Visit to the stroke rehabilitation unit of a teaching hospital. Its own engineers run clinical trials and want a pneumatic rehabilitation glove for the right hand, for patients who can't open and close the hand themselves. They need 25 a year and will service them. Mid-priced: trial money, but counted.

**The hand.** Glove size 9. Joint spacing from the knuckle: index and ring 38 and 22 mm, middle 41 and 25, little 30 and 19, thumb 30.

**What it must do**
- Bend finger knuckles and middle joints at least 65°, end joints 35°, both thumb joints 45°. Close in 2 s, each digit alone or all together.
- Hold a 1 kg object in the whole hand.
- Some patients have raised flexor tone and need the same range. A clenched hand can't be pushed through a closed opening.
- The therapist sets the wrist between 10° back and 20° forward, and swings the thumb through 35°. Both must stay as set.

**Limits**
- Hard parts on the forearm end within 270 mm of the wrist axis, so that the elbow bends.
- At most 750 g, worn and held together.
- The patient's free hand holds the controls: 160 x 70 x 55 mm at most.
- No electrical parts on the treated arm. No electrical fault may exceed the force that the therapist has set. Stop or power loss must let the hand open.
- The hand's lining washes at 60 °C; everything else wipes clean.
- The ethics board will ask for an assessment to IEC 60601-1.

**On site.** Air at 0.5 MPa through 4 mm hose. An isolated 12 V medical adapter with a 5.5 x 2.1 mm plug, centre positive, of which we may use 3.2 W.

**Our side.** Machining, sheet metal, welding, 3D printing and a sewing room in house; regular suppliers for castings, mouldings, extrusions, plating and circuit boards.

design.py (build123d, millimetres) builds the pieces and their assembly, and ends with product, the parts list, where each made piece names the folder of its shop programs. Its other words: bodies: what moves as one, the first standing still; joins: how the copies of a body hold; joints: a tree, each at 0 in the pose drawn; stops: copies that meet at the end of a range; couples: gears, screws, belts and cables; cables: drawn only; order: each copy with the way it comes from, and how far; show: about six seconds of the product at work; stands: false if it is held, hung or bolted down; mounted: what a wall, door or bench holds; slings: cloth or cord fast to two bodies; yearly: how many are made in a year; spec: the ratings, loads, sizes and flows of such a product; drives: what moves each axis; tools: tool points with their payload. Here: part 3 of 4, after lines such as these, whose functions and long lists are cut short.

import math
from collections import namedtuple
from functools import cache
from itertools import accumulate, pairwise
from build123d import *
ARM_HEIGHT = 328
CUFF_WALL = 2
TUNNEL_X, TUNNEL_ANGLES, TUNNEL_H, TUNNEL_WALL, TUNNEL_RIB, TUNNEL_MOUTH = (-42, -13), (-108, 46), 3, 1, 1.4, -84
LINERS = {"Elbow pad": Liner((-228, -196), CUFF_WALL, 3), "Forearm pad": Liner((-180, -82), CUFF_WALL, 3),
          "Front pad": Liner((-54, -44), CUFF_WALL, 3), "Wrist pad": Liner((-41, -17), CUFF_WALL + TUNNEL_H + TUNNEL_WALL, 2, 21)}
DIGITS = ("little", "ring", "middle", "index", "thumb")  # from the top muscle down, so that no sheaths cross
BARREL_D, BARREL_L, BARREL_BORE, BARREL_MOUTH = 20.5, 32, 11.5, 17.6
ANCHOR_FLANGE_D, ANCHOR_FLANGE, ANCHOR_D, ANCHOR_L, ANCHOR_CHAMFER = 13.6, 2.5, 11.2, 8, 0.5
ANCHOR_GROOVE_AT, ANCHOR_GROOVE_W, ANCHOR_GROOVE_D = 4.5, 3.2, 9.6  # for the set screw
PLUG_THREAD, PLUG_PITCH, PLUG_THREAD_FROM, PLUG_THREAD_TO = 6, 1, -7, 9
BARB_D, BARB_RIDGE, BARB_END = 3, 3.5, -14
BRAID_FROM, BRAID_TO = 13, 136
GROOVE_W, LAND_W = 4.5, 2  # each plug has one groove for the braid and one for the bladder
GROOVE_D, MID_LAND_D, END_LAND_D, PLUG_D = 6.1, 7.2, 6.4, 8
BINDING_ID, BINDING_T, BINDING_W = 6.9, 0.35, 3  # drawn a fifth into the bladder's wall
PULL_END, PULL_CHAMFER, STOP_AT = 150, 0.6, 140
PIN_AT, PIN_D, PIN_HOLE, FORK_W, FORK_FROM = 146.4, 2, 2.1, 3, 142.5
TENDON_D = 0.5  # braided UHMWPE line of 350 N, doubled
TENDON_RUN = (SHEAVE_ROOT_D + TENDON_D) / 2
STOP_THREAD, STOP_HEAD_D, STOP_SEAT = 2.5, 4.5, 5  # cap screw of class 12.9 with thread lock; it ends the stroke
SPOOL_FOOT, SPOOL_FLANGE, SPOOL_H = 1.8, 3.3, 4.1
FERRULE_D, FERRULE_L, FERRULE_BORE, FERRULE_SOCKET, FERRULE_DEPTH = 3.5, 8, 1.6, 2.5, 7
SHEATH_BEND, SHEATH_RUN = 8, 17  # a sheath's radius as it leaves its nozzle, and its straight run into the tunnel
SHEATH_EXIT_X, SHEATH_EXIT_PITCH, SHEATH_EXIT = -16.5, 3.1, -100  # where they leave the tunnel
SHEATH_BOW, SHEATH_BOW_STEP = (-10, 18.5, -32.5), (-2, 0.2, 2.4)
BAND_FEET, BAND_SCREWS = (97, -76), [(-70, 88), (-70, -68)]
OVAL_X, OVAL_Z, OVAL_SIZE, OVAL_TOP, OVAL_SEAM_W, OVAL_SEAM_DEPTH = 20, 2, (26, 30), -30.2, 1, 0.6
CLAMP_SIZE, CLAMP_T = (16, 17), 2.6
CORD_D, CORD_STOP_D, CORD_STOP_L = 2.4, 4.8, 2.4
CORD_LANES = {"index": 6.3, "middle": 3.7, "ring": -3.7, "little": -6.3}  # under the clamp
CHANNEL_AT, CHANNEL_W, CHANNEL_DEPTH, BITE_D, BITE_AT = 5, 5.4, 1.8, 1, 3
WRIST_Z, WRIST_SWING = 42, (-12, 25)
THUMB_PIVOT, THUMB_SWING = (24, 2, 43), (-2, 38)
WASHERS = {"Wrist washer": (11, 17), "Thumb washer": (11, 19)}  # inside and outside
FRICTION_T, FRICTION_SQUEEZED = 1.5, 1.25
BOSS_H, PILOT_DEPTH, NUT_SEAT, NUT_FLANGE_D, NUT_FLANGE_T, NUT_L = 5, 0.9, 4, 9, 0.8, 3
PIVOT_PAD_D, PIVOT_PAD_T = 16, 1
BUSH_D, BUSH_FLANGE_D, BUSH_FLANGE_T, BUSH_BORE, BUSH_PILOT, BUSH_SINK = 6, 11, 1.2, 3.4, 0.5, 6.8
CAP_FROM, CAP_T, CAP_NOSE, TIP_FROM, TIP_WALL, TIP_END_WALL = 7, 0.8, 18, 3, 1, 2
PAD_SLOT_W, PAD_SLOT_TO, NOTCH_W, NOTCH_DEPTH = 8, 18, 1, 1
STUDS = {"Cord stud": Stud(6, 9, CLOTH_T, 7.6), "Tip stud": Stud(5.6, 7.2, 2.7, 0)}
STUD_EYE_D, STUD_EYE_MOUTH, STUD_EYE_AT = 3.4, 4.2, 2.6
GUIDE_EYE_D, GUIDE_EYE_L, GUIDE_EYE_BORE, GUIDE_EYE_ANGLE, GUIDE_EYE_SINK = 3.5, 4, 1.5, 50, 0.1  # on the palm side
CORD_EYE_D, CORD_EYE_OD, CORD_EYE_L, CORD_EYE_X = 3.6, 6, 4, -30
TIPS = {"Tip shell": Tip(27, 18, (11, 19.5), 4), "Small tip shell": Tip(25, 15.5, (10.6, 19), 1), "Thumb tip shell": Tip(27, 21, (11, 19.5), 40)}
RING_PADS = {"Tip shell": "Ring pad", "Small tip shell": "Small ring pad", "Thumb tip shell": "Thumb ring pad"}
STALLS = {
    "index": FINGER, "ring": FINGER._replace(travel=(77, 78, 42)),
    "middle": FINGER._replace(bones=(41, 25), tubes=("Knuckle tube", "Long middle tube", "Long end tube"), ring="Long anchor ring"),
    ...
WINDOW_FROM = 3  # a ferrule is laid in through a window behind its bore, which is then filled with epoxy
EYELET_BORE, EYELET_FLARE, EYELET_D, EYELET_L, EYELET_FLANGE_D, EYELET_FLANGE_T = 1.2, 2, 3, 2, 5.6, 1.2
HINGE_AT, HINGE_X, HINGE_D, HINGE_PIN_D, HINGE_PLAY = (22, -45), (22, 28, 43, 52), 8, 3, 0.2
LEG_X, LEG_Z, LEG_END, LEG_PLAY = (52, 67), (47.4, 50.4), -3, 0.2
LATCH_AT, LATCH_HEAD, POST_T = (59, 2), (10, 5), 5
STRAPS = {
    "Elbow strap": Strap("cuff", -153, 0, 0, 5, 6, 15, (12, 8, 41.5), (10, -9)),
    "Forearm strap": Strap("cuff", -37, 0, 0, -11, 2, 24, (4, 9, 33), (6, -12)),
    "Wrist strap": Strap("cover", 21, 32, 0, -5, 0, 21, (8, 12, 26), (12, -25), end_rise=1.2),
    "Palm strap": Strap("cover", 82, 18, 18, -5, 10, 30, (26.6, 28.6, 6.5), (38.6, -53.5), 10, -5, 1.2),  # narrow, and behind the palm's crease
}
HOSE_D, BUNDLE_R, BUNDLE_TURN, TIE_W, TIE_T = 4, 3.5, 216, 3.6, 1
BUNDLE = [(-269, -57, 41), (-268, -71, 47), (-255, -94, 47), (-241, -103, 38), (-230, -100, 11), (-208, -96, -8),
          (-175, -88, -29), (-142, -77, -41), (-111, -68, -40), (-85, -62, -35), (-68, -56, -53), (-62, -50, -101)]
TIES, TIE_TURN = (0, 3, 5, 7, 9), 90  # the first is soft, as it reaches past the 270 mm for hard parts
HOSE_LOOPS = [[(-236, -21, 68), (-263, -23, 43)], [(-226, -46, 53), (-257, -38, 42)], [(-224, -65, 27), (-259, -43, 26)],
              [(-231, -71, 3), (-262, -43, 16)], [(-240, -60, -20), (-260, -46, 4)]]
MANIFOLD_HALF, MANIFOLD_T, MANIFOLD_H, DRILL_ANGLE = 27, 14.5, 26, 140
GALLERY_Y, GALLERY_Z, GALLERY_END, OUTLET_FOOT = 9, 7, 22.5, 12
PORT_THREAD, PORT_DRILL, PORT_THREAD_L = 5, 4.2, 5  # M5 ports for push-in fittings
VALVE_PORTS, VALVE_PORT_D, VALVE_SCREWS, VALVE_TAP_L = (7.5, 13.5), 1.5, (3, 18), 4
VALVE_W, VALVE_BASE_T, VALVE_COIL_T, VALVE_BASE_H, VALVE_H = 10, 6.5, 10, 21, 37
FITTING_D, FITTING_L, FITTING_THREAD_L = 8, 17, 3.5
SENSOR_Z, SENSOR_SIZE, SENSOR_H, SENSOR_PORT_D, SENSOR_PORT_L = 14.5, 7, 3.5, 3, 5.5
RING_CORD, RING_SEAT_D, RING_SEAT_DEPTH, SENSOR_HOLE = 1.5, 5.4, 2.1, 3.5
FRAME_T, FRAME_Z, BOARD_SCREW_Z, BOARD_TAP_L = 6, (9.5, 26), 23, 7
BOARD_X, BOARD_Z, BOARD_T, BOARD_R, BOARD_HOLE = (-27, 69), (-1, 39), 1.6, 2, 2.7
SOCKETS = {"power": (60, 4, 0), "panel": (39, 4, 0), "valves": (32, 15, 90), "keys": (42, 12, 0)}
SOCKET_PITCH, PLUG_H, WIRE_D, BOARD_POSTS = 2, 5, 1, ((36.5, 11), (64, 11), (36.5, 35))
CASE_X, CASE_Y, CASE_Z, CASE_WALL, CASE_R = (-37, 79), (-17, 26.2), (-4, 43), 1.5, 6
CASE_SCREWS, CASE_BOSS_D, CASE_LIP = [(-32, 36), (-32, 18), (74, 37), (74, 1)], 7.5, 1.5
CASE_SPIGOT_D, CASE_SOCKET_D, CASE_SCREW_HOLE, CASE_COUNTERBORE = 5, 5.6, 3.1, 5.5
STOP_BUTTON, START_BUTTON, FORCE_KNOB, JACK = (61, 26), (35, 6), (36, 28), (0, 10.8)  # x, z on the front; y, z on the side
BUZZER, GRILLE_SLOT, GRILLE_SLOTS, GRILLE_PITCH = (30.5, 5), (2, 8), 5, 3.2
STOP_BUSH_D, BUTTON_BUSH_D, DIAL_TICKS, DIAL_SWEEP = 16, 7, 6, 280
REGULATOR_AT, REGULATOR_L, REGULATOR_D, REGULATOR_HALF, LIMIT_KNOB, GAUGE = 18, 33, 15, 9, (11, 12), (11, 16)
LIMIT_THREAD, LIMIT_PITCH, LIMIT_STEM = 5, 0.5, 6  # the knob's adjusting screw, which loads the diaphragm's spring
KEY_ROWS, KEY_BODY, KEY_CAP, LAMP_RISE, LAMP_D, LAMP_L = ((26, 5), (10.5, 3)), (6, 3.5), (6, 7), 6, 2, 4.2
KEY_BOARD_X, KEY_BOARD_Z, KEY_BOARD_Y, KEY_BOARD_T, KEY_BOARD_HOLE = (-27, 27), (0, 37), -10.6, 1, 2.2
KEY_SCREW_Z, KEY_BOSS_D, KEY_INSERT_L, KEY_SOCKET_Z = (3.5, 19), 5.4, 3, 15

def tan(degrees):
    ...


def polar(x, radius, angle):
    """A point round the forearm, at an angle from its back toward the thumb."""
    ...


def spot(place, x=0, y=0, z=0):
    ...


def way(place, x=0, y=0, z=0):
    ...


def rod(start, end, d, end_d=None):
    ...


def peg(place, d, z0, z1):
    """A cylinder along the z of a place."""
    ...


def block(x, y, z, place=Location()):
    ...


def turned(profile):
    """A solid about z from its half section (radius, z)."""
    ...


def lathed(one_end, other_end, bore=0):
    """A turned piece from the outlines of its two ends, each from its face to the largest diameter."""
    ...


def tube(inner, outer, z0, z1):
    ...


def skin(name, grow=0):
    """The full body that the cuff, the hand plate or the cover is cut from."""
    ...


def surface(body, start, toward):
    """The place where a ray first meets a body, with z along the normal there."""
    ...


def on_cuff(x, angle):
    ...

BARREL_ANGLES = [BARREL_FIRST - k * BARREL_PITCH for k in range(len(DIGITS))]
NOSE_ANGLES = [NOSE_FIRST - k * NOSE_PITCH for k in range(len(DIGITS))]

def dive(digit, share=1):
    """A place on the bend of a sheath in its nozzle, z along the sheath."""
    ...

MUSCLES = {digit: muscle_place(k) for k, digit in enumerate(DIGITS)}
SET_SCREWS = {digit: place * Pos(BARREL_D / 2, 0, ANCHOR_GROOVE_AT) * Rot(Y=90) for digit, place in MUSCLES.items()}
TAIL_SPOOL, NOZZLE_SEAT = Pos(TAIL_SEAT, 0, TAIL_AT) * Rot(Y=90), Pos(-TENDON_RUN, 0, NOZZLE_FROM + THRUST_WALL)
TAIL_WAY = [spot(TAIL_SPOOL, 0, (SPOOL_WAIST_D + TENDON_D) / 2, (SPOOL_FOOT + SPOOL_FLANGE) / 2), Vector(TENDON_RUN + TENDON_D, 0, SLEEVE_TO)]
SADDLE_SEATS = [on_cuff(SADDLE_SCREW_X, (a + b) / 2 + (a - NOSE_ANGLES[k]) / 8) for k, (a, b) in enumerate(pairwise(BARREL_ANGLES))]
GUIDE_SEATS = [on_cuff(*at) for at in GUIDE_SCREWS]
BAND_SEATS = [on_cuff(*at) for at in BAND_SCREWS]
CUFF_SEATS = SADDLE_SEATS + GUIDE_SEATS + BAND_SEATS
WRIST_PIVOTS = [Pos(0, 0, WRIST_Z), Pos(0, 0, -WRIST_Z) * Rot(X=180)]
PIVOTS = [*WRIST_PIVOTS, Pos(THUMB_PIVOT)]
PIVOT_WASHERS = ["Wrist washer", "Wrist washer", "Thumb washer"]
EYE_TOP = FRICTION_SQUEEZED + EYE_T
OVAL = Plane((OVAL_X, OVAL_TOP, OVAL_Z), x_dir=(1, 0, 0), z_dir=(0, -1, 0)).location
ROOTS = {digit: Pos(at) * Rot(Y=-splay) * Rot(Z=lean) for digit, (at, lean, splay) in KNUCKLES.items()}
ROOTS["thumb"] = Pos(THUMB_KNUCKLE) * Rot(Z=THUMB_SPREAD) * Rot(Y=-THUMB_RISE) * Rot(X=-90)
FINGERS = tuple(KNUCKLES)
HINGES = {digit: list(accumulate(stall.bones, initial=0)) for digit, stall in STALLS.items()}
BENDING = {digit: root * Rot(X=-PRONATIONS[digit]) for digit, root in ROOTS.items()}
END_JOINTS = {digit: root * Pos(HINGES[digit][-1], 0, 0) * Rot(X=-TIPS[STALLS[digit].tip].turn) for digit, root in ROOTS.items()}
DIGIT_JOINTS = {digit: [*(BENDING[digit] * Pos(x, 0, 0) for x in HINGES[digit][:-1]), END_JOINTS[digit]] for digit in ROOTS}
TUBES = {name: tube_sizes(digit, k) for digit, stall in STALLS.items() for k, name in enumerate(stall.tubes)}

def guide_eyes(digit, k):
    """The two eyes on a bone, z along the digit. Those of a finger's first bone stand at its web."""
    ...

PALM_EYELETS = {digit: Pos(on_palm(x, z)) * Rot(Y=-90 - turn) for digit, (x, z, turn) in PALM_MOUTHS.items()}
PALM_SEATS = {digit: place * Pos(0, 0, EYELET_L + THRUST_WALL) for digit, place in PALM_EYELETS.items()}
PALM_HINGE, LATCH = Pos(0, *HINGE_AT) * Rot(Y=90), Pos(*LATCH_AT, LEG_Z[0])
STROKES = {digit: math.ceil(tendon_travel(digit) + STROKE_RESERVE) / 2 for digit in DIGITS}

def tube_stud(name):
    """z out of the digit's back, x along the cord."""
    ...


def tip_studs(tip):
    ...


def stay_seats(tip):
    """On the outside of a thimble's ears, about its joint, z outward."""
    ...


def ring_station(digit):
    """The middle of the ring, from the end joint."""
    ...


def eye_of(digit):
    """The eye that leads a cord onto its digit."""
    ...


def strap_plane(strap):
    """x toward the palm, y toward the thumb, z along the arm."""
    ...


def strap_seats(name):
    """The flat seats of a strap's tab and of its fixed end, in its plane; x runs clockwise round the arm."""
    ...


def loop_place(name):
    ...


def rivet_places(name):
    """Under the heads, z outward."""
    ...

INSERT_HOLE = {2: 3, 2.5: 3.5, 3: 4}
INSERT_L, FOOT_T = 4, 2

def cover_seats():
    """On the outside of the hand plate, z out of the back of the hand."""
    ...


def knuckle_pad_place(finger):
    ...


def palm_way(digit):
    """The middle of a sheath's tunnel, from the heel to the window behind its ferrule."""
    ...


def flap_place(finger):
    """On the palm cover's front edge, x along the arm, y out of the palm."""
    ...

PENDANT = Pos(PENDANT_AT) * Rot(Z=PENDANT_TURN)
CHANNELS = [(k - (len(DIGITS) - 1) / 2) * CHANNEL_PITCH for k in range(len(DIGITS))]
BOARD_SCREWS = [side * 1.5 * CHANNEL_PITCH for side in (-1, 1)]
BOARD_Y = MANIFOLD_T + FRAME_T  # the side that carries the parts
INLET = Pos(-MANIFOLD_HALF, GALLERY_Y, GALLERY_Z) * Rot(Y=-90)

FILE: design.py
OUTLETS = [Pos(x, GALLERY_Y, MANIFOLD_H) for x in CHANNELS]
FRONT, BACK = Rot(X=90), Rot(X=-90)
STOP_PLACE, START_PLACE, KNOB_PLACE = (Pos(x, CASE_Y[0], z) * FRONT for x, z in (STOP_BUTTON, START_BUTTON, FORCE_KNOB))
JACK_PLACE = Pos(CASE_X[1], *JACK) * Rot(Y=90)
CASE_SEATS = [Pos(x, GALLERY_Y, z) * BACK for x, z in CASE_SCREWS]
BOARD_SEATS = [Pos(x, BOARD_Y + BOARD_T, BOARD_SCREW_Z) * BACK for x in BOARD_SCREWS]
LIMIT_KNOB_PLACE = Pos(0, -REGULATOR_HALF, REGULATOR_AT) * FRONT
KEY_BOARD = Pos(0, KEY_BOARD_Y, 0) * FRONT
KEYS = [(x, z) for z, count in KEY_ROWS for x in CHANNELS[:count]]
KEY_SCREWS = [(x, z) for x in BOARD_SCREWS for z in KEY_SCREW_Z]
KEY_SEATS = [KEY_BOARD * Pos(x, z, KEY_BOARD_T) * Rot(X=180) for x, z in KEY_SCREWS]
LAMPS = [Pos(x, CASE_Y[0], z + LAMP_RISE) * FRONT for x, z in KEYS]


# A blind hole: its mouth (z out of the face), drill and depth, and the thread or flat seat at its mouth
Hole = namedtuple("Hole", "places d depth thread seat mouth_depth")
MANIFOLD_HOLES = {
    "valve ports": Hole([Pos(x, 0, z) * FRONT for x in CHANNELS for z in VALVE_PORTS], VALVE_PORT_D, GALLERY_Y - 1, 0, 0, 0),
    "valve screws": Hole([Pos(x, 0, z) * FRONT for x in CHANNELS for z in VALVE_SCREWS], 1.6, VALVE_TAP_L + 1.2, 2, 0, VALVE_TAP_L),
    "sensor ports": Hole([Pos(x, MANIFOLD_T, SENSOR_Z) * BACK for x in CHANNELS], SENSOR_HOLE, MANIFOLD_T - GALLERY_Y - 0.5,
                         0, RING_SEAT_D, RING_SEAT_DEPTH),
    "board screws": Hole([Pos(x, MANIFOLD_T, BOARD_SCREW_Z) * BACK for x in BOARD_SCREWS], 2.05, BOARD_TAP_L + 1.5, 2.5, 0, BOARD_TAP_L),
    "outlets": Hole(OUTLETS, PORT_DRILL, MANIFOLD_H - OUTLET_FOOT, PORT_THREAD, 0, PORT_THREAD_L),
    "inlet and gallery": Hole([INLET], PORT_DRILL, MANIFOLD_HALF + GALLERY_END, PORT_THREAD, 0, PORT_THREAD_L),
}


def drill_point(d):
    return d / 2 / tan(DRILL_ANGLE / 2)


def drilled(hole):
    wide = (hole.thread or hole.seat) / 2
    mouth = [(wide, 1), (wide, -hole.mouth_depth), (hole.d / 2, -hole.mouth_depth)] if wide else [(hole.d / 2, 1)]
    cut = turned([(0, 1), *mouth, (hole.d / 2, -hole.depth), (0, -hole.depth - drill_point(hole.d))])
    return [place * cut for place in hole.places]


def make_manifold():
    """Air runs from the inlet along the gallery, through each valve and up to its outlet, where a sensor reads it."""
    with BuildPart() as part:
        Box(2 * MANIFOLD_HALF, MANIFOLD_T, MANIFOLD_H, align=(Align.CENTER, Align.MIN, Align.MIN))
        add([cut for hole in MANIFOLD_HOLES.values() for cut in drilled(hole)], mode=Mode.SUBTRACT)
    return part.part


def make_sensor_frame():
    """Spaces the board from the manifold, and keeps the sensors' O-rings in their seats."""
    with BuildPart() as part:
        add(block((-MANIFOLD_HALF, MANIFOLD_HALF), (MANIFOLD_T, BOARD_Y - SENSOR_H - 0.3), FRAME_Z))
        add([peg(Pos(x, MANIFOLD_T, BOARD_SCREW_Z) * BACK, 6, 1, FRAME_T) for x in BOARD_SCREWS])
        add([peg(Pos(x, MANIFOLD_T, BOARD_SCREW_Z) * BACK, 2.9, -1, FRAME_T + 1) for x in BOARD_SCREWS], mode=Mode.SUBTRACT)
        add([peg(Pos(x, MANIFOLD_T, SENSOR_Z) * BACK, SENSOR_HOLE, -1, FRAME_T) for x in CHANNELS], mode=Mode.SUBTRACT)
    return part.part


def bare_board(x, z, thickness, holes, hole_d):
    with BuildPart() as part:
        with BuildSketch():
            with Locations((sum(x) / 2, sum(z) / 2)):
                RectangleRounded(x[1] - x[0], z[1] - z[0], BOARD_R)
            with Locations(holes):
                Circle(hole_d / 2, mode=Mode.SUBTRACT)
        extrude(amount=thickness)
    return part.part


def make_valve_board():
    return bare_board(BOARD_X, BOARD_Z, BOARD_T, [(x, BOARD_SCREW_Z) for x in BOARD_SCREWS], BOARD_HOLE)


def make_key_board():
    return bare_board(KEY_BOARD_X, KEY_BOARD_Z, KEY_BOARD_T, KEY_SCREWS, KEY_BOARD_HOLE)


def case_body(inset):
    with BuildPart() as part:
        add(block(*((low + inset, high - inset) for low, high in (CASE_X, CASE_Y, CASE_Z))))
        fillet(part.edges().filter_by(Axis.Y), CASE_R - inset)
        fillet(part.edges().filter_by(Axis.Y, reverse=True), 3.5 - inset)
    return part.part


def case_half(y):
    with BuildPart() as part:
        add(case_body(0))
        add(case_body(CASE_WALL), mode=Mode.SUBTRACT)
        add([rod((x, CASE_Y[0] + 1, z), (x, CASE_Y[1] - 1, z), CASE_BOSS_D) & case_body(0.5) for x, z in CASE_SCREWS])
        add(block((-100, 100), y, (-20, 60)), mode=Mode.INTERSECT)
        add([peg(port, FITTING_D + 0.6, 0, FITTING_L + 5) for port in (INLET, *OUTLETS)], mode=Mode.SUBTRACT)
    return part.part


def make_case_front():
    with BuildPart() as part:
        add(case_half((CASE_Y[0], GALLERY_Y)))
        add([peg(seat, INSERT_HOLE[2.5], -INSERT_L - CASE_LIP - 1, 0) for seat in CASE_SEATS], mode=Mode.SUBTRACT)
        add([peg(seat, CASE_SOCKET_D, -CASE_LIP, 0) for seat in CASE_SEATS], mode=Mode.SUBTRACT)
        add([peg(place, d + 0.4, -4, 1) for place, d in ((STOP_PLACE, STOP_BUSH_D), (START_PLACE, BUTTON_BUSH_D), (KNOB_PLACE, BUTTON_BUSH_D),
                                                         (JACK_PLACE, 8))], mode=Mode.SUBTRACT)
        # The force knob's dial: a tick for each bar
        with Locations(KNOB_PLACE), PolarLocations(8.5, DIAL_TICKS, 90 - DIAL_SWEEP / 2, DIAL_SWEEP, endpoint=True):
            Box(2.5, 0.8, 1, mode=Mode.SUBTRACT)
        add([peg(seat, KEY_BOSS_D, CASE_Y[0] + 1 - seat.position.Y, 0) for seat in KEY_SEATS])
        add([peg(seat, INSERT_HOLE[2], -KEY_INSERT_L - 1, 0) for seat in KEY_SEATS], mode=Mode.SUBTRACT)
        add([peg(lamp * Pos(0, -down, 0), d, -CASE_WALL - 0.1, 1) for lamp in LAMPS for down, d in ((0, LAMP_D + 0.1), (LAMP_RISE, KEY_CAP[0] + 0.8))],
            mode=Mode.SUBTRACT)
        # The valves vent through these slots
        add([block((x - 2.5, x + 2.5), (-5, -3), (CASE_Z[0] - 1, CASE_Z[0] + 3)) for x in CHANNELS], mode=Mode.SUBTRACT)
    return part.part

def make_case_back():
    depth = CASE_Y[1] - BOARD_Y - BOARD_T
    with BuildPart() as part:
        add(case_half((GALLERY_Y, CASE_Y[1])))
        add([peg(seat, CASE_SPIGOT_D, 0.2 - CASE_LIP, 0) for seat in CASE_SEATS])
        add([peg(seat, 7.5, 0, depth - 1) for seat in BOARD_SEATS])
        add([peg(Pos(x, BOARD_Y + BOARD_T, z) * BACK, 4, 0, depth - 1) for x, z in BOARD_POSTS])
        for seat, floor in [(seat, 2.5) for seat in CASE_SEATS] + [(seat, 2.4) for seat in BOARD_SEATS]:
            add([peg(seat, CASE_SCREW_HOLE, -2, floor), peg(seat, CASE_COUNTERBORE, floor, 20)], mode=Mode.SUBTRACT)
        # A grille under the buzzer
        with Locations((BUZZER[0], BOARD_Y - GRILLE_SLOT[1] / 2 - 1, CASE_Z[0])), GridLocations(GRILLE_PITCH, 0, GRILLE_SLOTS, 1):
            Box(*GRILLE_SLOT, 3 * CASE_WALL, mode=Mode.SUBTRACT)
    return part.part


# ---------------------------------------------------------------- bought parts

def screw(d, length, head, socket, socket_depth):
    """head: its half section, from the shank to the top."""
    top = head[-1][1]
    with BuildPart() as part:
        add(turned([(0, -length), (0.38 * d, -length), (d / 2, 0.12 * d - length), *head, (0, top)]))
        with BuildSketch(Plane.XY.offset(top)):
            RegularPolygon(socket / 2, 6, major_radius=False)
        extrude(amount=-socket_depth, mode=Mode.SUBTRACT)
    return part.part


def button_screw(d, length):
    r, h = 0.95 * d, 0.55 * d
    return screw(d, length, [(d / 2, 0), (r, 0), (r, 0.15 * h), (0.9 * r, 0.42 * h), (0.68 * r, 0.76 * h), (0.42 * r, h)], 0.62 * d, 0.6 * h)


def cap_screw(d, length):
    return screw(d, length, [(d / 2, 0), (0.95 * d, 0), (0.95 * d, 0.9 * d), (0.87 * d, d)], 0.75 * d, 0.55 * d)


def sunk_screw(d, length):
    return screw(d, length, [(d / 2, -0.62 * d), (1.12 * d, 0)], 0.66 * d, 0.44 * d)


def set_screw(d, length):
    return screw(d, length, [(d / 2, 0)], d / 2, 0.7 * d)


def insert(d, length):
    return tube(d, INSERT_HOLE[d], -length, 0)


def thin_nut(d, across, height):
    with BuildPart() as part:
        with BuildSketch():
            RegularPolygon(across / 2, 6, major_radius=False)
        extrude(amount=height)
        add(turned([(d / 2, 0), (across / 2, 0), (0.6 * across, 0.6), (0.6 * across, height - 0.6), (across / 2, height),
                    (d / 2, height)]), mode=Mode.INTERSECT)
    return part.part


def flanged_insert():
    return lathed([(INSERT_HOLE[3] / 2, NUT_L), (INSERT_HOLE[3] / 2, 0), (NUT_FLANGE_D / 2, 0)], [(NUT_FLANGE_D / 2, -NUT_FLANGE_T)], 3)


def make_tendon_eye():
    """Eight stitches of 30 N thread lie in its waist."""
    outer, inner, end = GUIDE_EYE_D / 2, GUIDE_EYE_BORE / 2, GUIDE_EYE_L / 2
    half = [(inner, end, 0.7), (outer, end), (outer, 0.8), (outer - 0.4, 0.4)]
    return turned(half + [(r, -z, *corner) for r, z, *corner in half[::-1]])


def make_mouth_eyelet():
    return turned([(EYELET_BORE / 2, EYELET_L), (EYELET_BORE / 2, -EYELET_FLANGE_T, EYELET_FLARE), (EYELET_FLANGE_D / 2, -EYELET_FLANGE_T),
                   (EYELET_FLANGE_D / 2, 0), (EYELET_D / 2, 0), (EYELET_D / 2, EYELET_L)])


def make_thumb_screw():
    radius, height, length = LATCH_HEAD[0] / 2, LATCH_HEAD[1], LEG_Z[1] - LEG_Z[0] + POST_T
    with BuildPart() as part:
        add(turned([(0, -length), (1.1, -length), (1.5, 0.4 - length), (1.5, 0), (radius, 0), (radius, height, 1), (0, height)]))
        with Locations((0, 0, 1)), PolarLocations(radius + 0.2, 12):
            Cylinder(0.7, height, align=(Align.CENTER, Align.CENTER, Align.MIN), mode=Mode.SUBTRACT)
    return part.part


def dowel_pin(d, length):
    return turned([(0, 0), (0.4 * d, 0), (d / 2, 0.1 * d), (d / 2, length - 0.1 * d), (0.4 * d, length), (0, length)])


def make_cable_tie():
    inner = 2 * BUNDLE_R + HOSE_D
    with BuildPart() as part:
        add(tube(inner, inner + 2 * TIE_T, -TIE_W / 2, TIE_W / 2))
        add(block((-2.2, 2.2), (inner / 2 + 0.2, inner / 2 + 4), (-2.6, 2.6)))
    return part.part


def make_valve():
    with BuildPart() as part:
        add(block((-VALVE_W / 2, VALVE_W / 2), (-VALVE_BASE_T, 0), (0.5, VALVE_BASE_H)))
        add(block((-VALVE_W / 2, VALVE_W / 2), (-VALVE_COIL_T, 0), (VALVE_BASE_H, VALVE_H)))
        fillet(part.edges().filter_by(Axis.Z).group_by(Axis.Y)[0], 1.5)
        add([peg(Pos(0, 0, z) * FRONT, 2.2, 0, VALVE_BASE_T) for z in VALVE_SCREWS], mode=Mode.SUBTRACT)
        add([peg(Pos(0, 0, z) * FRONT, VALVE_PORT_D, 0, 3) for z in VALVE_PORTS], mode=Mode.SUBTRACT)
        add(peg(Pos(0, 0, sum(VALVE_PORTS) / 2) * FRONT, VALVE_PORT_D, VALVE_BASE_T - 2, VALVE_BASE_T), mode=Mode.SUBTRACT)
    return part.part


def make_push_fitting():
    r = FITTING_D / 2
    return turned([(1.25, -FITTING_THREAD_L), (PORT_THREAD / 2, -FITTING_THREAD_L), (PORT_THREAD / 2, 0), (r, 0), (r, FITTING_L - 1),
                   (r - 1, FITTING_L - 1), (r - 1, FITTING_L), (r, FITTING_L), (r, FITTING_L + 1.2), (HOSE_D / 2, FITTING_L + 1.2),
                   (HOSE_D / 2, 4), (1.25, 4)])


def make_regulator():
    middle, collar = Pos(0, 0, REGULATOR_AT), FITTING_D / 2 + 1
    with BuildPart() as part:
        add(turned([(0, -FITTING_THREAD_L), (PORT_THREAD / 2, -FITTING_THREAD_L), (PORT_THREAD / 2, 0), (FITTING_D / 2, 0), (FITTING_D / 2, REGULATOR_AT),
                    (collar, REGULATOR_AT), (collar, REGULATOR_L - 2.2), (collar - 2, REGULATOR_L - 2.2), (collar - 2, REGULATOR_L - 1.2),
                    (collar, REGULATOR_L - 1.2), (collar, REGULATOR_L), (0, REGULATOR_L)]))
        add([peg(middle * FRONT, REGULATOR_D, -REGULATOR_HALF, REGULATOR_HALF), peg(middle * Rot(Y=90), GAUGE[0], 0, GAUGE[1])])
        add([peg(middle * Rot(Y=90), GAUGE[0] - 2, GAUGE[1] - 0.5, GAUGE[1]), peg(Location(), 2.5, -FITTING_THREAD_L, REGULATOR_L),
             peg(Location(), HOSE_D, REGULATOR_L - 11, REGULATOR_L), peg(LIMIT_KNOB_PLACE, LIMIT_THREAD, -LIMIT_STEM - 1, 0)], mode=Mode.SUBTRACT)
    return part.part


def make_limit_knob():
    d, height = LIMIT_KNOB
    with BuildPart() as part:
        with BuildSketch():
            RegularPolygon(d / 2, 6)
        extrude(amount=2.5)
        add(turned([(0, 0), (d / 4, 0), (d / 4, height / 3), (d / 2, height / 3), (d / 2, height, 1.5), (0, height)]))
        add(peg(Location(), LIMIT_THREAD, -LIMIT_STEM, 0))
    return part.part


def make_key():
    with BuildPart() as part:
        Box(KEY_BODY[0], *KEY_BODY, align=(Align.CENTER, Align.CENTER, Align.MIN))
        add(turned([(0, 1), (1.7, 1), (1.7, KEY_BODY[1] + 0.5), (KEY_CAP[0] / 2, KEY_BODY[1] + 0.5), (KEY_CAP[0] / 2, KEY_CAP[1], 0.8), (0, KEY_CAP[1])]))
    return part.part


def make_light_pipe():
    return turned([(0, -LAMP_L), (LAMP_D / 2, -LAMP_L), (LAMP_D / 2, 0), (0.7 * LAMP_D, 0), (0.7 * LAMP_D, 0.5, 0.4), (0, 0.5)])


def make_pressure_sensor():
    with BuildPart() as part:
        Box(SENSOR_SIZE, SENSOR_SIZE, SENSOR_H, align=(Align.CENTER, Align.CENTER, Align.MIN))
        add(tube(1, SENSOR_PORT_D, SENSOR_H, SENSOR_H + SENSOR_PORT_L))
    return part.part


def make_o_ring():
    with BuildPart() as part:
        Torus((SENSOR_PORT_D + RING_CORD) / 2, RING_CORD / 2)
    return part.part


def make_push_button():
    with BuildPart() as part:
        add(turned([(0, -12), (4.75, -12), (4.75, -CASE_WALL), (3.5, -CASE_WALL), (3.5, 3), (2.5, 3), (2.5, 7, 0.8), (0, 7)]))
        add(block((-3, 3), (-0.3, 0.3), (-17, -12)))
    return part.part


def make_stop_button():
    bush = STOP_BUSH_D / 2
    with BuildPart() as part:
        add(turned([(0, -15), (bush - 1, -15), (bush - 1, -8), (bush, -8), (bush, 0), (bush + 1.5, 0), (bush + 1.5, 3), (6, 3), (6, 7), (12, 7),
                    (12, 15, 4), (0, 15)]))
        add(block((-4, 4), (-0.3, 0.3), (-18, -15)))
    return part.part


def make_force_pot():
    bush = BUTTON_BUSH_D / 2
    with BuildPart() as part:
        add(block((-4.75, 4.75), (-6, 5), (-9, -CASE_WALL)))
        add(turned([(0, -CASE_WALL), (bush, -CASE_WALL), (bush, 3), (3, 3), (3, 11), (0, 11)]))
    return part.part


def make_force_knob():
    with BuildPart() as part:
        add(turned([(3, 3.5), (6.5, 3.5), (5.5, 13, 1), (0, 13), (0, 11), (3, 11)]))
        add(block((-0.4, 0.4), (1, 7), (12.6, 13)), mode=Mode.SUBTRACT)
    return part.part


def make_power_jack():
    return turned([(0, -13), (3.25, -13), (3.25, -8), (4, -8), (4, 0), (5, 0), (5, 2), (2.8, 2), (2.8, -7), (1, -7), (1, 0), (0, 0)])


# ---------------------------------------------------------------- hoses, sheaths, tendons, cords and wires

LIFT = Pos(0, 0, ARM_HEIGHT)
BODIES = {digit: [f"{digit} {link}" for link in (("proximal", "tip") if digit == "thumb" else ("proximal", "middle", "tip"))]
          for digit in DIGITS}
CARRIERS = {digit: "thumb base" if digit == "thumb" else "hand" for digit in DIGITS}


def world(point):
    return [round(v, 3) for v in spot(LIFT, *point)]


def heading(vector):
    return [round(v, 5) for v in Vector(vector).normalized()]


def along(points):
    """The direction of a smooth line at each of its points."""
    steps = [(b - a).normalized() for a, b in pairwise(points)]
    return [steps[0], *((a + b).normalized() for a, b in pairwise(steps)), steps[-1]]


def cable(d, finish, route):
    """route: body, point and, where a hole sets it, the direction."""
    ways = along([Vector(step[1]) for step in route])
    return {"d": d, "finish": finish,
            "through": [[step[0], world(step[1]), heading(step[2] if len(step) > 2 else free)] for step, free in zip(route, ways)]}


def through(body, place, *stations):
    return [(body, spot(place, z=z), way(place, z=stations[-1] - stations[0] or 1)) for z in stations]


BUNDLE_PLACES = [Plane(point, x_dir=run.cross(way(PENDANT, y=1)).cross(run), z_dir=run).location
                 for point, run in zip(BUNDLE, along([Vector(point) for point in BUNDLE]))]


def hose(digit):
    k = DIGITS.index(digit)
    bundle = [through("forearm", place * Rot(Z=BUNDLE_TURN + k * 360 / len(DIGITS)) * Pos(BUNDLE_R, 0, 0), 0)[0] for place in BUNDLE_PLACES]
    return cable(HOSE_D, "#2f8fe0 plastic", [
        *through("forearm", MUSCLES[digit], PLUG_THREAD_FROM - 0.5, BARB_END - 1), *(("forearm", point) for point in HOSE_LOOPS[k]),
        *bundle, *through("forearm", PENDANT * OUTLETS[k], 62, FITTING_L + 2, 5)])


def in_tunnel(x, angle):
    return spot(on_cuff(x, angle), z=-CUFF_WALL - TUNNEL_H / 2)


@cache
def sheath(digit):
    """From the nozzle through the cuff, round the little finger's side of the wrist, and through the palm plate."""
    floor, entry = FERRULE_L - FERRULE_DEPTH + 0.3, spot(dive(digit), z=SHEATH_RUN)
    route = through("forearm", MUSCLES[digit] * NOZZLE_SEAT, floor)
    route += [through("forearm", dive(digit, share), 0)[0] for share in (0, 0.5)]
    route += through("forearm", dive(digit), 0, SHEATH_RUN - 3)
    first, exit_x = math.degrees(math.atan2(entry.Z, -entry.Y)), SHEATH_EXIT_X - DIGITS.index(digit) * SHEATH_EXIT_PITCH
    steps = round((first - SHEATH_EXIT) / 18)
    route += [("forearm", in_tunnel(entry.X + (exit_x - entry.X) * k / steps, first + (SHEATH_EXIT - first) * k / steps)) for k in range(1, steps + 1)]
    bow, path = Vector(SHEATH_BOW) + Vector(SHEATH_BOW_STEP) * DIGITS.index(digit), palm_way(digit)
    route += [("forearm", bow), *(("hand", path @ (k / 6), path % (k / 6)) for k in range(7))]
    return route + [("hand", spot(PALM_SEATS[digit], z=floor), way(PALM_SEATS[digit], z=-1))]


def tendons(digit):
    """One doubled line: from its spool round the sheave and through the sheath, then a leg through the eyes on each side."""
    place, muscle, mouth = MUSCLES[digit], f"{digit} muscle", PALM_EYELETS[digit].position
    trunk = [("forearm", spot(place, *point)) for point in TAIL_WAY]
    trunk += [(muscle, spot(turn, TENDON_RUN), way(turn, z=-1)) for turn in (place * Pos(0, 0, PIN_AT) * Rot(Y=45 * k) for k in range(5))]
    trunk += [*sheath(digit), ("hand", mouth, way(PALM_SEATS[digit], z=-1))]
    legs = [[(body, spot(guide_eyes(digit, k)[side], z=end * GUIDE_EYE_L / 2)) for k, body in enumerate(BODIES[digit]) for end in (-1, 1)]
            for side in (0, 1)]
    return [cable(TENDON_D, "white plastic", [*trunk, ("hand", mouth + (leg[0][1] - mouth).normalized()), *leg]) for leg in legs]


def studs_of(digit):
    """Body, piece and place of each stud, from the knuckle outward."""
    stall, root = STALLS[digit], ROOTS[digit]
    return [*((body, "Cord stud", root * tube_stud(name)) for body, name in zip(BODIES[digit], stall.tubes[:-1])),
            *((BODIES[digit][-1], "Tip stud", root * Pos(HINGES[digit][-1], 0, 0) * place) for place in tip_studs(TIPS[stall.tip]))]


def cord_stop_place(digit):
    """In front of the first stud of the tip, z along the cord."""
    return studs_of(digit)[-2][2] * Pos(STUDS["Tip stud"].d / 2, 0, STUD_EYE_AT) * Rot(Y=90)


def cord(digit):
    """A digit's shock cord: one free span from the clamp to the stop on its end. With the digit straight it is stretched by 30 %
    (the middle finger's by 25 %, the thumb's by 20 %), and in the fist by 70 to 85 %."""
    root, (x, y, z), route = ROOTS[digit], eye_of(digit), []
    if digit != "thumb":  # the thumb's is knotted behind its eye
        mouth, eye = spot(OVAL, CLAMP_SIZE[0] / 2, CORD_LANES[digit], CORD_D / 2 - CHANNEL_DEPTH), spot(root, x - CORD_EYE_L, y, z)
        rim = Vector(OVAL_X + OVAL_SIZE[0] / 2 - 1, mouth.Y, mouth.Z + (eye.Z - mouth.Z) / 4)
        over = [surface(skin("plate"), rim + (eye - rim) * share - Vector(1, 50, 0), (0, 1, 0)) for share in (0.35, 0.7)]
        route = [("hand", mouth, (1, 0, 0)), ("hand", rim), *(("hand", spot(place, z=CORD_D)) for place in over)]
    route += through(CARRIERS[digit], root * Pos(x, y, z) * Rot(Y=90), -CORD_EYE_L / 4, CORD_EYE_L / 4)
    for body, piece, place in studs_of(digit)[:-1]:
        route += through(body, place * Pos(0, 0, STUD_EYE_AT) * Rot(Y=90), -STUDS[piece].d / 3, STUDS[piece].d / 3)
    return cable(CORD_D, "white fabric", route + through(BODIES[digit][-1], cord_stop_place(digit), CORD_STOP_L))


def to_socket(name, pin):
    x, z, angle = SOCKETS[name]
    row = Vector(x, z) + Vector(pin * SOCKET_PITCH, 0).rotate(Axis.Z, angle)
    return [(row.X, BOARD_Y - PLUG_H - lead, row.Y) for lead in (3, 0)]


def wires():
    """The valves' leads share one plug. Those of the case front make a turn round the stop button, so that it is plugged in while open."""
    routes = []
    for pin, (x, side) in enumerate((x, side) for x in CHANNELS for side in (-1, 1)):
        y, top, socket = 0.5 + pin * WIRE_D - VALVE_COIL_T, VALVE_H + 2, to_socket("valves", pin)
        routes.append([(x + side, y, VALVE_H), (x + side + 2, y, top - 0.3), (x + side + 3, y, top), (MANIFOLD_HALF - 1, y, top),
                       (MANIFOLD_HALF, y, top - 0.3), (MANIFOLD_HALF + 2.5, y + 1, VALVE_H - 1), (MANIFOLD_HALF + 2.5, 4, socket[0][2]), *socket])
    lugs = [(x + across, CASE_Y[0] + depth, z) for (x, z), depth, row in
            ((STOP_BUTTON, 18, (-3, 3)), (START_BUTTON, 17, (-2, 2)), (FORCE_KNOB, 9, (-2.5, 0, 2.5))) for across in row]
    leads = [([lug], to_socket("panel", pin)) for pin, lug in enumerate(lugs)]
    leads += [([(CASE_X[1] - 13, JACK[0] + 1.5 - 3 * pin, JACK[1])], to_socket("power", pin)) for pin in (0, 1)]
    leads += [([(KEY_BOARD_X[1] + out, KEY_BOARD_Y + back, KEY_SOCKET_Z + (pin - 1.5) * WIRE_D) for out, back in ((0, -2.5), (4, -1.5), (9, 4))],
               to_socket("keys", pin)) for pin in range(4)]
    for k, (start, socket) in enumerate(leads):
        turn = [Vector(STOP_BUTTON) + Vector(10 + 1.3 * (k % 3), 0).rotate(Axis.Z, angle) for angle in range(180, -61, -48)]
        routes.append([*start, *((point.X, 4 + 1.3 * (k // 3), point.Y) for point in turn), *socket])
    poles = ["red plastic", "black plastic"]
    return [cable(WIRE_D, finish, [("forearm", spot(PENDANT, *point)) for point in route])
            for finish, route in zip(poles * len(CHANNELS) + ["grey plastic"] * len(lugs) + poles + ["grey plastic"] * 4, routes)]


# ---------------------------------------------------------------- where each copy sits, what holds it, and the order

PLACES, MEMBERS, JOINS, SLINGS = {}, {"forearm": []}, [], []


def fit(piece, place, body="forearm", *joins):
    """Enters one more copy of a piece, with its joins (other copy, kind), and gives its name."""
    PLACES.setdefault(piece, []).append(LIFT * place)
    name = f"{piece}-{len(PLACES[piece])}"
    MEMBERS.setdefault(body, []).append(name)
    JOINS.extend([name, other, kind] for other, kind in joins)
    return name


def put(names, direction=None, travel=25):
    step = {"put": [names] if isinstance(names, str) else list(names)}
    return step if direction is None else {**step, "from": heading(direction), "travel": travel}


def drop(piece, place, body="forearm", *joins, side=1, travel=20):
    """Fits a copy along its own z."""
    return put(fit(piece, place, body, *joins), way(place, z=side), travel)


def in_place(name, how):
    return {"put": [name], "in_place": how}


def group(name, steps):
    return {"group": name, "steps": steps}


def muscle_steps(digit):
    place, moving = MUSCLES[digit], f"{digit} muscle"
    forward = way(place, z=1)
    supply, pull = fit("Supply plug", place), fit("Pull plug", place, moving)
    # Silicone adhesive seals the bladder on its plugs; the braid's ends are hot-cut, and potted in their grooves with epoxy
    bladder, braid = (fit(piece, place, "forearm", (supply, "glue"), (pull, "glue")) for piece in ("Bladder", "Braid"))
    bind = lambda station, body, over: in_place(fit("Binding", place * Pos(0, 0, station), body, (over, "tie")), "wound")
    outer = BINDING_W / 2 + 0.1
    inner = outer + GROOVE_W + LAND_W
    return [put(supply), put(bladder, forward), put(pull, forward),
            bind(BRAID_FROM + inner, "forearm", bladder), bind(BRAID_TO - inner, moving, pull), in_place(braid, "threaded"),
            bind(BRAID_FROM + outer, "forearm", braid), bind(BRAID_TO - outer, moving, pull),
            put(fit("Sheave", place * Pos(0, 0, PIN_AT) * Rot(X=90), moving), forward),
            drop("Tendon pin", place * Pos(0, PLUG_D / 2, PIN_AT) * Rot(X=90), moving),
            drop("End sleeve", place, moving, travel=40), drop("Anchor bush", place, side=-1, travel=30),
            drop("Lock nut", place * Pos(0, 0, -ANCHOR_FLANGE) * Rot(X=180))]


def digit_steps(digit, carrier):
    """The thimble is riveted to its ring. Then, from the tip back, each tube is drawn on and buttoned onto its stud, and the eyes are sewn on."""
    stall, root, bodies, studs, joint = STALLS[digit], ROOTS[digit], BODIES[digit], studs_of(digit), END_JOINTS[digit]
    end, back = root * Pos(HINGES[digit][-1], 0, 0), way(root, x=-1)
    under = TIP_COPIES[digit] = fit(stall.tip, end, bodies[-1])
    steps = [put(under), put(fit(stall.tip.replace("shell", "cap"), end, bodies[-1]), -back, 30)]
    for body, piece, place in studs[:-3:-1]:
        steps.append({"put": [fit(piece, place, body, (under, "glue"))], "path": [list(way(place, z=-9)), list(back * 25)]})
    ring = fit(stall.ring, joint, bodies[-2])
    steps += [put(fit(stall.tip.replace("shell", "cushion"), end, bodies[-1], (under, "glue")), back, 35), put(ring, back)]
    steps += [drop("Stay rivet", joint * seat, bodies[-1], (under, "stake")) for seat in stay_seats(TIPS[stall.tip])]
    steps.append(put(fit(RING_PADS[stall.tip], joint * Plane.YZ.offset(ring_station(digit)).location, bodies[-2], (ring, "glue")), back))
    for k, name in reversed(list(enumerate(stall.tubes))):
        bonds = [(ring, "glue")] * (bodies[k] == bodies[-2])
        if TUBES[name].stud:
            button = fit("Cord stud", studs[k][2], bodies[k], *(bonds or [(under, "glue")]))
            steps.append(put(button, way(studs[k][2], z=1)))
            bonds.append((button, "glue"))
        under = TUBE_COPIES[digit, k] = fit(name, root, bodies[k], (under, "sew"), *bonds, *[(carrier, "sew")] * (k == 0))
        steps.append(in_place(under, "threaded"))
        steps += [put(fit("Tendon eye", eye, bodies[k], (under, "sew")), way(eye, y=1)) for eye in guide_eyes(digit, k)]
    return steps + [put(fit("Cord stop", cord_stop_place(digit), bodies[-1]), way(studs[-2][2], z=1))]


def glove_steps():
    """The gloved hand goes in last, with the palm plate open."""
    parts = [fit("Glove", Location(), "hand")]
    parts.append(fit("Glove thenar", Location(), "thumb base", (parts[0], "sew")))
    SLINGS.append([parts[1], "hand", "thumb base"])
    for digit in DIGITS:
        before = parts[1] if digit == "thumb" else parts[0]
        for k, (body, tube_name) in enumerate(zip(BODIES[digit], STALLS[digit].tubes)):
            piece, place = (f"Glove in {tube_name.lower()}", ROOTS[digit] * Rot(Y=90)) if k else (f"Glove {digit}", Location())
            before = fit(piece, place, body, (before, "sew"))
            parts.append(before)
            SLINGS.append([before, [CARRIERS[digit], *BODIES[digit]][k], body])
    return [{"put": parts, "in_place": "threaded"}]


def clamp_steps(pivot, body):
    return [drop("Pivot bush", pivot, body), drop("Clamp screw", pivot * Pos(0, 0, EYE_TOP + BUSH_FLANGE_T), body)]


def strap_steps(name, body):
    plane, tab_seat = strap_plane(STRAPS[name]), strap_seats(name)[0]
    shell = "Cuff-1" if body == "forearm" else "Hand cover-1"
    loop = fit("Strap loop", plane * loop_place(name), body)
    tab, webbing_copy = fit("Strap tab", plane * tab_seat, body), fit(name, plane * Pos(0, 0, STRAPS[name].shift), body)
    at_tab, at_end = rivet_places(name)
    return [group(f"{name} tab", [put(loop), in_place(tab, "threaded")]), put(f"@{name} tab", way(at_tab, z=1)),
            drop("Strap rivet", at_tab, body, (shell, "stake")), in_place(webbing_copy, "threaded"),
            drop("Strap rivet", at_end, body, (shell, "stake"))]


def forearm_steps():
    cuff, outward = fit("Cuff", Location()), polar(0, 1, (BARREL_ANGLES[2] + NOSE_ANGLES[2]) / 2)
    screws = lambda seats: [drop("Button screw", seat * Pos(0, 0, FOOT_T)) for seat in seats]
    steps = [put(cuff), *(drop("Insert M2.5", seat * Pos(0, 0, -0.1), "forearm", (cuff, "press")) for seat in CUFF_SEATS)]
    bracket, guide = fit("Anchor bracket", Location()), fit("Guide block", Location())
    nozzles = [step for place in MUSCLES.values() for step in (
        drop("Sheath ferrule", place * NOZZLE_SEAT, "forearm", (guide, "glue")), drop("Insert M2.5", place * TAIL_SPOOL, "forearm", (guide, "press")),
        drop("Tail spool", place * TAIL_SPOOL), drop("Tail screw", place * TAIL_SPOOL * Pos(0, 0, SPOOL_H)))]
    inserts = [drop("Insert M3", place * Pos(0, 0, -0.2), "forearm", (bracket, "press")) for place in SET_SCREWS.values()]
    steps += [group("bracket", [put(bracket), *inserts]), put("@bracket", outward, 50), *screws(SADDLE_SEATS),
              group("guide", [put(guide), *nozzles]), put("@guide", outward, 50), *screws(GUIDE_SEATS)]
    for digit, place in MUSCLES.items():
        steps += [group(f"{digit} muscle", muscle_steps(digit)), put(f"@{digit} muscle", way(place, z=-1), 200),
                  drop("Set screw", SET_SCREWS[digit] * Pos(0, 0, 5 - (BARREL_D - ANCHOR_GROOVE_D) / 2)),
                  drop("Stop screw", place * Pos(STOP_SEAT, 0, STOP_AT) * Rot(Y=90), f"{digit} muscle")]
    steps += [put(fit("Band", Location()), polar(0, 1, sum(BAND_FEET) / 2 + 3), 70), *screws(BAND_SEATS)]
    steps += [put(fit(name, Location(), "forearm", (cuff, "glue")), (0, 1, 0), 100) for name in LINERS]
    return steps


def hand_steps():
    plate = fit("Hand plate", Location(), "hand")
    press = (plate, "press")
    steps = [put(plate), drop("Insert M3", OVAL * Pos(0, 0, -CHANNEL_DEPTH), "hand", press)]
    for pivot, washer in zip(PIVOTS, PIVOT_WASHERS):
        steps += [drop("Clamp nut", pivot * Pos(0, 0, -NUT_SEAT), "hand", press, side=-1, travel=10),
                  drop("Pivot pad", pivot * Pos(0, 0, -BOSS_H - PIVOT_PAD_T), "hand", (plate, "glue"), side=-1, travel=10),
                  drop(washer, pivot * Pos(0, 0, FRICTION_SQUEEZED - FRICTION_T), "hand", (plate, "glue"))]
    steps.append(drop("Insert M3", LATCH, "hand", press))
    for finger in FINGERS:
        pad = fit("Knuckle pad", knuckle_pad_place(finger), "hand", (plate, "sew"))
        steps += [put(pad, way(ROOTS[finger], x=1)), group(finger, digit_steps(finger, pad)), put("@" + finger, way(ROOTS[finger], x=1), 120)]
    base = fit("Thumb base", ROOTS["thumb"], "thumb base")
    steps += [group("thumb", [*digit_steps("thumb", base), put(base, way(ROOTS["thumb"], y=-1))]), put("@thumb", (0, 0, 1), 40),
              *clamp_steps(PIVOTS[2], "hand"), drop("Cord clamp", OVAL, "hand"), drop("Cord screw", OVAL * Pos(0, 0, CLAMP_T), "hand")]
    return steps


def palm_steps():
    plate, fittings = fit("Palm plate", Location(), "hand"), []
    for digit, seat in PALM_SEATS.items():
        fittings += [{"put": [fit("Sheath ferrule", seat, "hand", (plate, "glue"))], "path": [list(way(seat, z=WINDOW_FROM + 0.2)), [0, 15, 0]]},
                     drop("Mouth eyelet", PALM_EYELETS[digit], "hand", (plate, "glue"), side=-1, travel=8)]
    cover = fit("Palm cover", Location(), "hand", (plate, "glue"))
    steps = [group("palm", [put(plate), *fittings, put(cover, (0, 1, 0)), put(fit("Palm pad", Location(), "hand", (plate, "glue")), (0, -1, 0))]),
             {"put": ["@palm"], "path": [[0, 10, 0], [0, 1, -10], [0, 30, -5]]},
             drop("Hinge pin", PALM_HINGE * Pos(0, 0, HINGE_X[0]), "hand", ("Hand plate-1", "press"), travel=32),
             drop("Thumb screw", LATCH * Pos(0, 0, LEG_Z[1] - LEG_Z[0]), "hand", travel=10)]
    for finger in FINGERS:
        name = fit(f"{finger.capitalize()} flap", flap_place(finger), "hand", (cover, "sew"), (TUBE_COPIES[finger, 0], "sew"))
        SLINGS.append([name, "hand", BODIES[finger][0]])
        steps.append(put(name, (1, 1, 0)))
    return steps


def cover_steps():
    """Its straps are riveted on while it is loose, where the anvil reaches every rivet."""
    cover = fit("Hand cover", Location(), "hand")
    inserts = [drop("Insert M2.5", seat * Rot(X=180), "hand", (cover, "press")) for seat in cover_seats()]
    return [group("cover", [put(cover), *inserts, *strap_steps("Wrist strap", "hand"), *strap_steps("Palm strap", "hand")]),
            put("@cover", (0, -1, 0), 80), *(drop("Button screw", seat * Pos(0, 0, -FOOT_T) * Rot(X=180), "hand") for seat in cover_seats())]

def pendant_steps():
    manifold, board_place = fit("Manifold", PENDANT), PENDANT * Pos(0, BOARD_Y + BOARD_T, 0) * FRONT
    regulator = [fit("Regulator", PENDANT * INLET), fit("Limit knob", PENDANT * INLET * LIMIT_KNOB_PLACE)]
    steps = [put(manifold), put(regulator, way(PENDANT * INLET, z=1)), *(drop("Push-in fitting", PENDANT * port) for port in OUTLETS)]
    for x in CHANNELS:
        steps.append(put(fit("Valve", PENDANT * Pos(x, 0, 0)), way(PENDANT, y=-1)))
        steps += [drop("Valve screw", PENDANT * Pos(x, -VALVE_BASE_T, z) * FRONT) for z in VALVE_SCREWS]
        steps.append(drop("Sensor O-ring", PENDANT * Pos(x, MANIFOLD_T - RING_SEAT_DEPTH / 2, SENSOR_Z) * BACK))
    board, back, front = fit("Valve board", board_place), way(PENDANT, y=1), fit("Case front", PENDANT)
    sensors = [drop("Pressure sensor", board_place * Pos(x, SENSOR_Z, BOARD_T), "forearm", (board, "solder")) for x in CHANNELS]
    steps += [put(fit("Sensor frame", PENDANT), back), group("board", [put(board), *sensors]), put("@board", back),
              put(fit("Case back", PENDANT), back, 40), *(drop("Board screw", PENDANT * seat * Pos(0, 0, 2.4)) for seat in BOARD_SEATS)]
    panel = [put(front), *(drop("Insert M2.5", PENDANT * seat * Pos(0, 0, -CASE_LIP), "forearm", (front, "press")) for seat in CASE_SEATS)]
    for name, place in (("Start button", START_PLACE), ("Force pot", KNOB_PLACE)):
        panel += [drop(name, PENDANT * place, side=-1, travel=35), drop("Button nut", PENDANT * place)]
    panel += [drop("Force knob", PENDANT * KNOB_PLACE, "forearm", ("Force pot-1", "press")), drop("Stop button", PENDANT * STOP_PLACE, travel=25),
              drop("Stop nut", PENDANT * STOP_PLACE * Pos(0, 0, -CASE_WALL) * Rot(X=180), travel=30),
              drop("Power jack", PENDANT * JACK_PLACE), drop("Jack nut", PENDANT * JACK_PLACE * Pos(0, 0, -CASE_WALL) * Rot(X=180), travel=14)]
    panel += [drop("Insert M2", PENDANT * seat, "forearm", (front, "press")) for seat in KEY_SEATS]
    panel += [drop("Light pipe", PENDANT * lamp, "forearm", (front, "glue")) for lamp in LAMPS]
    keys = fit("Key board", PENDANT * KEY_BOARD)
    panel += [group("keys", [put(keys), *(drop("Key switch", PENDANT * KEY_BOARD * Pos(x, z, KEY_BOARD_T), "forearm", (keys, "solder"))
                                           for x, z in KEYS)]),
              put("@keys", back, 40), *(drop("Key board screw", PENDANT * seat * Pos(0, 0, KEY_BOARD_T)) for seat in KEY_SEATS)]
    return steps + [group("panel", panel), put("@panel", -back, 40),
                    *(drop("Case screw", PENDANT * seat * Pos(0, 0, 2.5), travel=30) for seat in CASE_SEATS)]


TIP_COPIES, TUBE_COPIES = {}, {}
# Cords are laid before the hand cover goes on, each sheath with its ferrules, and the plugs go in before the case front;
# they have no steps
ORDER = [*forearm_steps(), *strap_steps("Elbow strap", "forearm"), *strap_steps("Forearm strap", "forearm"),
         group("hand", hand_steps()), put("@hand", (1, 0, 0), 60), *(step for pivot in WRIST_PIVOTS for step in clamp_steps(pivot, "hand")),
         *cover_steps(), *palm_steps(), *glove_steps(),
         group("pendant", pendant_steps()), put("@pendant", (0, -1, 0), 60),
         *(drop("Hose clip", place * Pos(0, 0, (BARB_END + PLUG_THREAD_FROM) / 2 + 1), side=-1) for place in MUSCLES.values()),
         *(in_place(fit("Cable tie" if k else "Soft tie", BUNDLE_PLACES[k] * Rot(Z=TIE_TURN)), "tied") for k in TIES)]


# ---------------------------------------------------------------- axes

PAYLOAD = 1  # kg, shared by the five digits
# At 0.5 MPa, with the braid laid at 20 degrees, a muscle pulls 225 N at its start, 145 N at 11 mm and 65 N at 23 mm, where the longest finger is shut.
# The sheave halves that, and three quarters of it pass the sheath. The valves' 0.4 mm seats throttle the air, and the valves are pulsed
# against the sensors: the pressure rises in two seconds to what the force knob asks, and never past the regulator's setting.
MUSCLE_PULL, MUSCLE_PEAK, CLOSING_TIME, AIR_BAR = 65, 225, 2, 5


def joint(name, kind, on, moves, place, axis, travel, **more):
    return {"name": name, "type": kind, "on": on, "moves": moves, "at": world(place.position), "axis": heading(way(place, z=axis)),
            "range": list(travel), **more}


JOINTS = [joint("wrist", "hinge", "forearm", "hand", Location(), 1, WRIST_SWING, holds_by=["Wrist washer-1", "Cuff-1"]),
          joint("thumb base", "hinge", "hand", "thumb base", PIVOTS[2], 1, THUMB_SWING, holds_by=["Thumb washer-1", "Thumb base-1"])]
STOPS = [{"joint": name, "at": at, "between": ["Hand plate-1", other]}
         for name, swing, other in (("wrist", WRIST_SWING, "Cuff-1"), ("thumb base", THUMB_SWING, "Thumb base-1")) for at in swing]
COUPLES, DRIVES, FLOWS, TOOLS = [], [], [], []
for number, digit in enumerate(DIGITS, 1):
    muscle, stroke = f"{digit} muscle", STROKES[digit]
    # Under pressure the bladder swells, the braid round it shortens, and the pull plug draws the tendon
    JOINTS.append(joint(muscle, "slide", "forearm", muscle, MUSCLES[digit] * Pos(0, 0, STOP_AT), -1, (0, stroke)))
    DRIVES.append({"joint": muscle, "by": [f"Bladder-{number}", f"Pull plug-{number}"],
                   "rated": MUSCLE_PULL, "peak": MUSCLE_PEAK, "speed": stroke / CLOSING_TIME})
    STOPS += [{"joint": muscle, "at": at, "between": [f"Stop screw-{number}", "Guide block-1"]} for at in (0, stroke)]
    SLINGS += [[f"{piece}-{number}", "forearm", muscle] for piece in ("Braid", "Bladder")]
    FLOWS.append({"of": "air", "bar": AIR_BAR, "in": world(spot(MUSCLES[digit], z=BARB_END + 1)),
                  "out": world(spot(MUSCLES[digit], z=(BRAID_FROM + BRAID_TO) / 2)), "bore": VALVE_PORT_D})
    pad = spot(BENDING[digit], HINGES[digit][-1] + PAD_SLOT_TO - PAD_SLOT_W / 2, TIPS[STALLS[digit].tip].bore / 2 + TIP_WALL)
    TOOLS.append({"on": TIP_COPIES[digit], "at": world(pad), "payload_kg": PAYLOAD / len(DIGITS)})
    labels, links = ("MCP", "IP") if digit == "thumb" else ("MCP", "PIP", "DIP"), [CARRIERS[digit], *BODIES[digit]]
    for k, (label, pivot, travel) in enumerate(zip(labels, DIGIT_JOINTS[digit], STALLS[digit].travel)):
        # The cloth bends about the wearer's own joint
        JOINTS.append(joint(f"{digit} {label}", "hinge", *links[k:k + 2], pivot, 1, (0, travel), flexes=TUBE_COPIES[digit, k]))
        COUPLES.append({"follows": f"{digit} {label}", "drive": muscle, "ratio": travel / stroke, "cable": True})


def grip(*shares):
    """From the thumb to the little finger."""
    return {f"{digit} muscle": share * STROKES[digit] for digit, share in zip(DIGITS[::-1], shares)}


# ---------------------------------------------------------------- the product

MID_BLUE, DEEP_BLUE, NAVY, PALE_BLUE, TEAL, WHITE = "#2a72be", "#0b3cc2", "#1440a0", "#52b8e0", "#2ab0cf", "#f1efe8"
REGULATOR = "miniature relieving air regulator with gauge and lock nut, 0.1 to 0.8 MPa, 4 mm push-in to M5"


def made(material, finish, *names):
    return {name: {"folder": name.lower().replace(" ", "_"), "material": material, "finish": finish} for name in names}


def thread(male, d, pitch, start, end):
    return {"male": male, "d": d, "pitch": pitch, "from": list(start), "to": list(end)}


PIECES = {
    **made("PA12", f"{MID_BLUE} plastic", "Cuff", "Hand cover"),
    **made("PA12", f"{DEEP_BLUE} plastic", "Anchor bracket", "Band", "Guide block"),
    **made("PA12", "#1a5cd0 plastic", "End sleeve"),
    **made("PA12", f"{WHITE} plastic", "Hand plate", "Palm plate", "Thumb base", *TIPS),
    **made("fabric", f"{WHITE} fabric", *TUBES, "Palm cover", *(f"{finger.capitalize()} flap" for finger in FINGERS)),
    **made("foam", f"{WHITE} foam", "Palm pad"),  # closed-cell, like the pads of the cuff
    **made("rubber CR", f"{WHITE} rubber", *RING_PADS.values(), "Tip cushion", "Small tip cushion", "Thumb tip cushion"),
    **made("PA12", "black plastic", "Cord clamp", "Sensor frame"),
    **made("PA12", "#1a2c55 plastic", "Case front", "Case back"),
    **made("silicone", f"{TEAL} plastic", "Tip cap", "Small tip cap", "Thumb tip cap"),
    **made("silicone", f"{PALE_BLUE} rubber", "Bladder"),
    **made("foam", "#27324a foam", *LINERS, "Knuckle pad", "Pivot pad"),  # closed-cell, so that they wipe clean
    **made("fabric", f"{NAVY} fabric", "Strap tab", *STRAPS),
    **made("rubber NBR", "black rubber", *WASHERS),
    **made("brass C360", "brass", "Anchor bush"),
    **made("brass C260", "brass", "Sheath ferrule"),
    **made("brass C360", "nickel", "Pivot bush"),
    **made("phosphor bronze", "bronze", "Sheave"),
    **made("stainless steel 304", "stainless steel", *STUDS, *(stall.ring for stall in STALLS.values())),
    **made("aluminium 6061-T6", "aluminium", "Manifold", "Supply plug", "Pull plug"),
    **made("aluminium 6061-T6", f"{DEEP_BLUE} anodised", "Tail spool"),
    **made("FR4", "green plastic", "Valve board", "Key board"),
    "Braid": {"bought": "braided polyester sleeve 8 mm", "material": "fabric", "finish": f"{PALE_BLUE} plastic", "grams": 1.2},
    "Binding": {"bought": "polyester whipping twine 0.3 mm, ten turns", "material": "fabric", "finish": "white plastic", "grams": 0.03,
                "flexible": True},
    "Tendon pin": {"bought": "ISO2338 2x8", "finish": "stainless steel"},
    "Strap loop": {"bought": "acetal strap loop 20 mm", "material": "acetal (POM)", "finish": "#101c48 plastic"},
    "Strap rivet": {"bought": "tubular cap rivet, 8 mm cap", "material": "brass C260", "finish": "nickel", "grams": 0.4, "set": True},
    "Hose clip": {"bought": "stainless crimp clip for 4 mm hose", "material": "stainless steel 304", "finish": "stainless steel"},
    "Cable tie": {"bought": "cable tie 3.6 mm", "material": "PA6", "finish": "#dfe9ef plastic"},
    "Soft tie": {"bought": "reusable cable tie of soft silicone, 3.6 mm", "material": "silicone", "finish": "#dfe9ef rubber"},
    "Lock nut": {"bought": "ISO4035 M6", "material": "brass C360", "finish": "brass"},
    "Clamp nut": {"bought": "flanged knurled insert nut M3, 9 mm flange", "material": "brass C360", "finish": "brass",
                  "threads": [thread(False, 3, 0.5, (0, 0, -NUT_FLANGE_T), (0, 0, NUT_L))]},
    "Tendon eye": {"bought": "grooved thread guide eyelet of polished alumina, 1.5 x 3.5 x 4", "material": "ceramic", "finish": f"{WHITE} plastic",
                   "grams": 0.1},
    "Mouth eyelet": {"bought": "flanged thread guide eyelet of polished alumina, bore 1.2, flared R2", "material": "ceramic",
                     "finish": f"{WHITE} plastic", "grams": 0.13},
    **{name: {"bought": "sewn liner glove of nylon and elastane, size 9, washable at 60 C", "material": "fabric", "finish": f"{WHITE} fabric"}
       for name in PLACES if name.startswith("Glove")},
    "Cord stop": {"bought": "crimp sleeve for shock cord, white", "material": "aluminium 1050-H14", "finish": "white paint"},
    "Stay rivet": {"bought": "flat head tubular rivet 2 mm", "material": "stainless steel 304", "finish": "stainless steel", "set": True},
    "Hinge pin": {"bought": "coiled spring pin ISO 8750 3x30", "material": "stainless spring steel 301", "finish": "stainless steel"},
    "Thumb screw": {"bought": "stainless thumb screw M3x8 with a knurled nylon head of 10 mm", "material": "stainless steel 304",
                    "finish": f"{WHITE} plastic", "grams": 1.1, "threads": [thread(True, 3, 0.5, (0, 0, 0), (0, 0, -8))]},
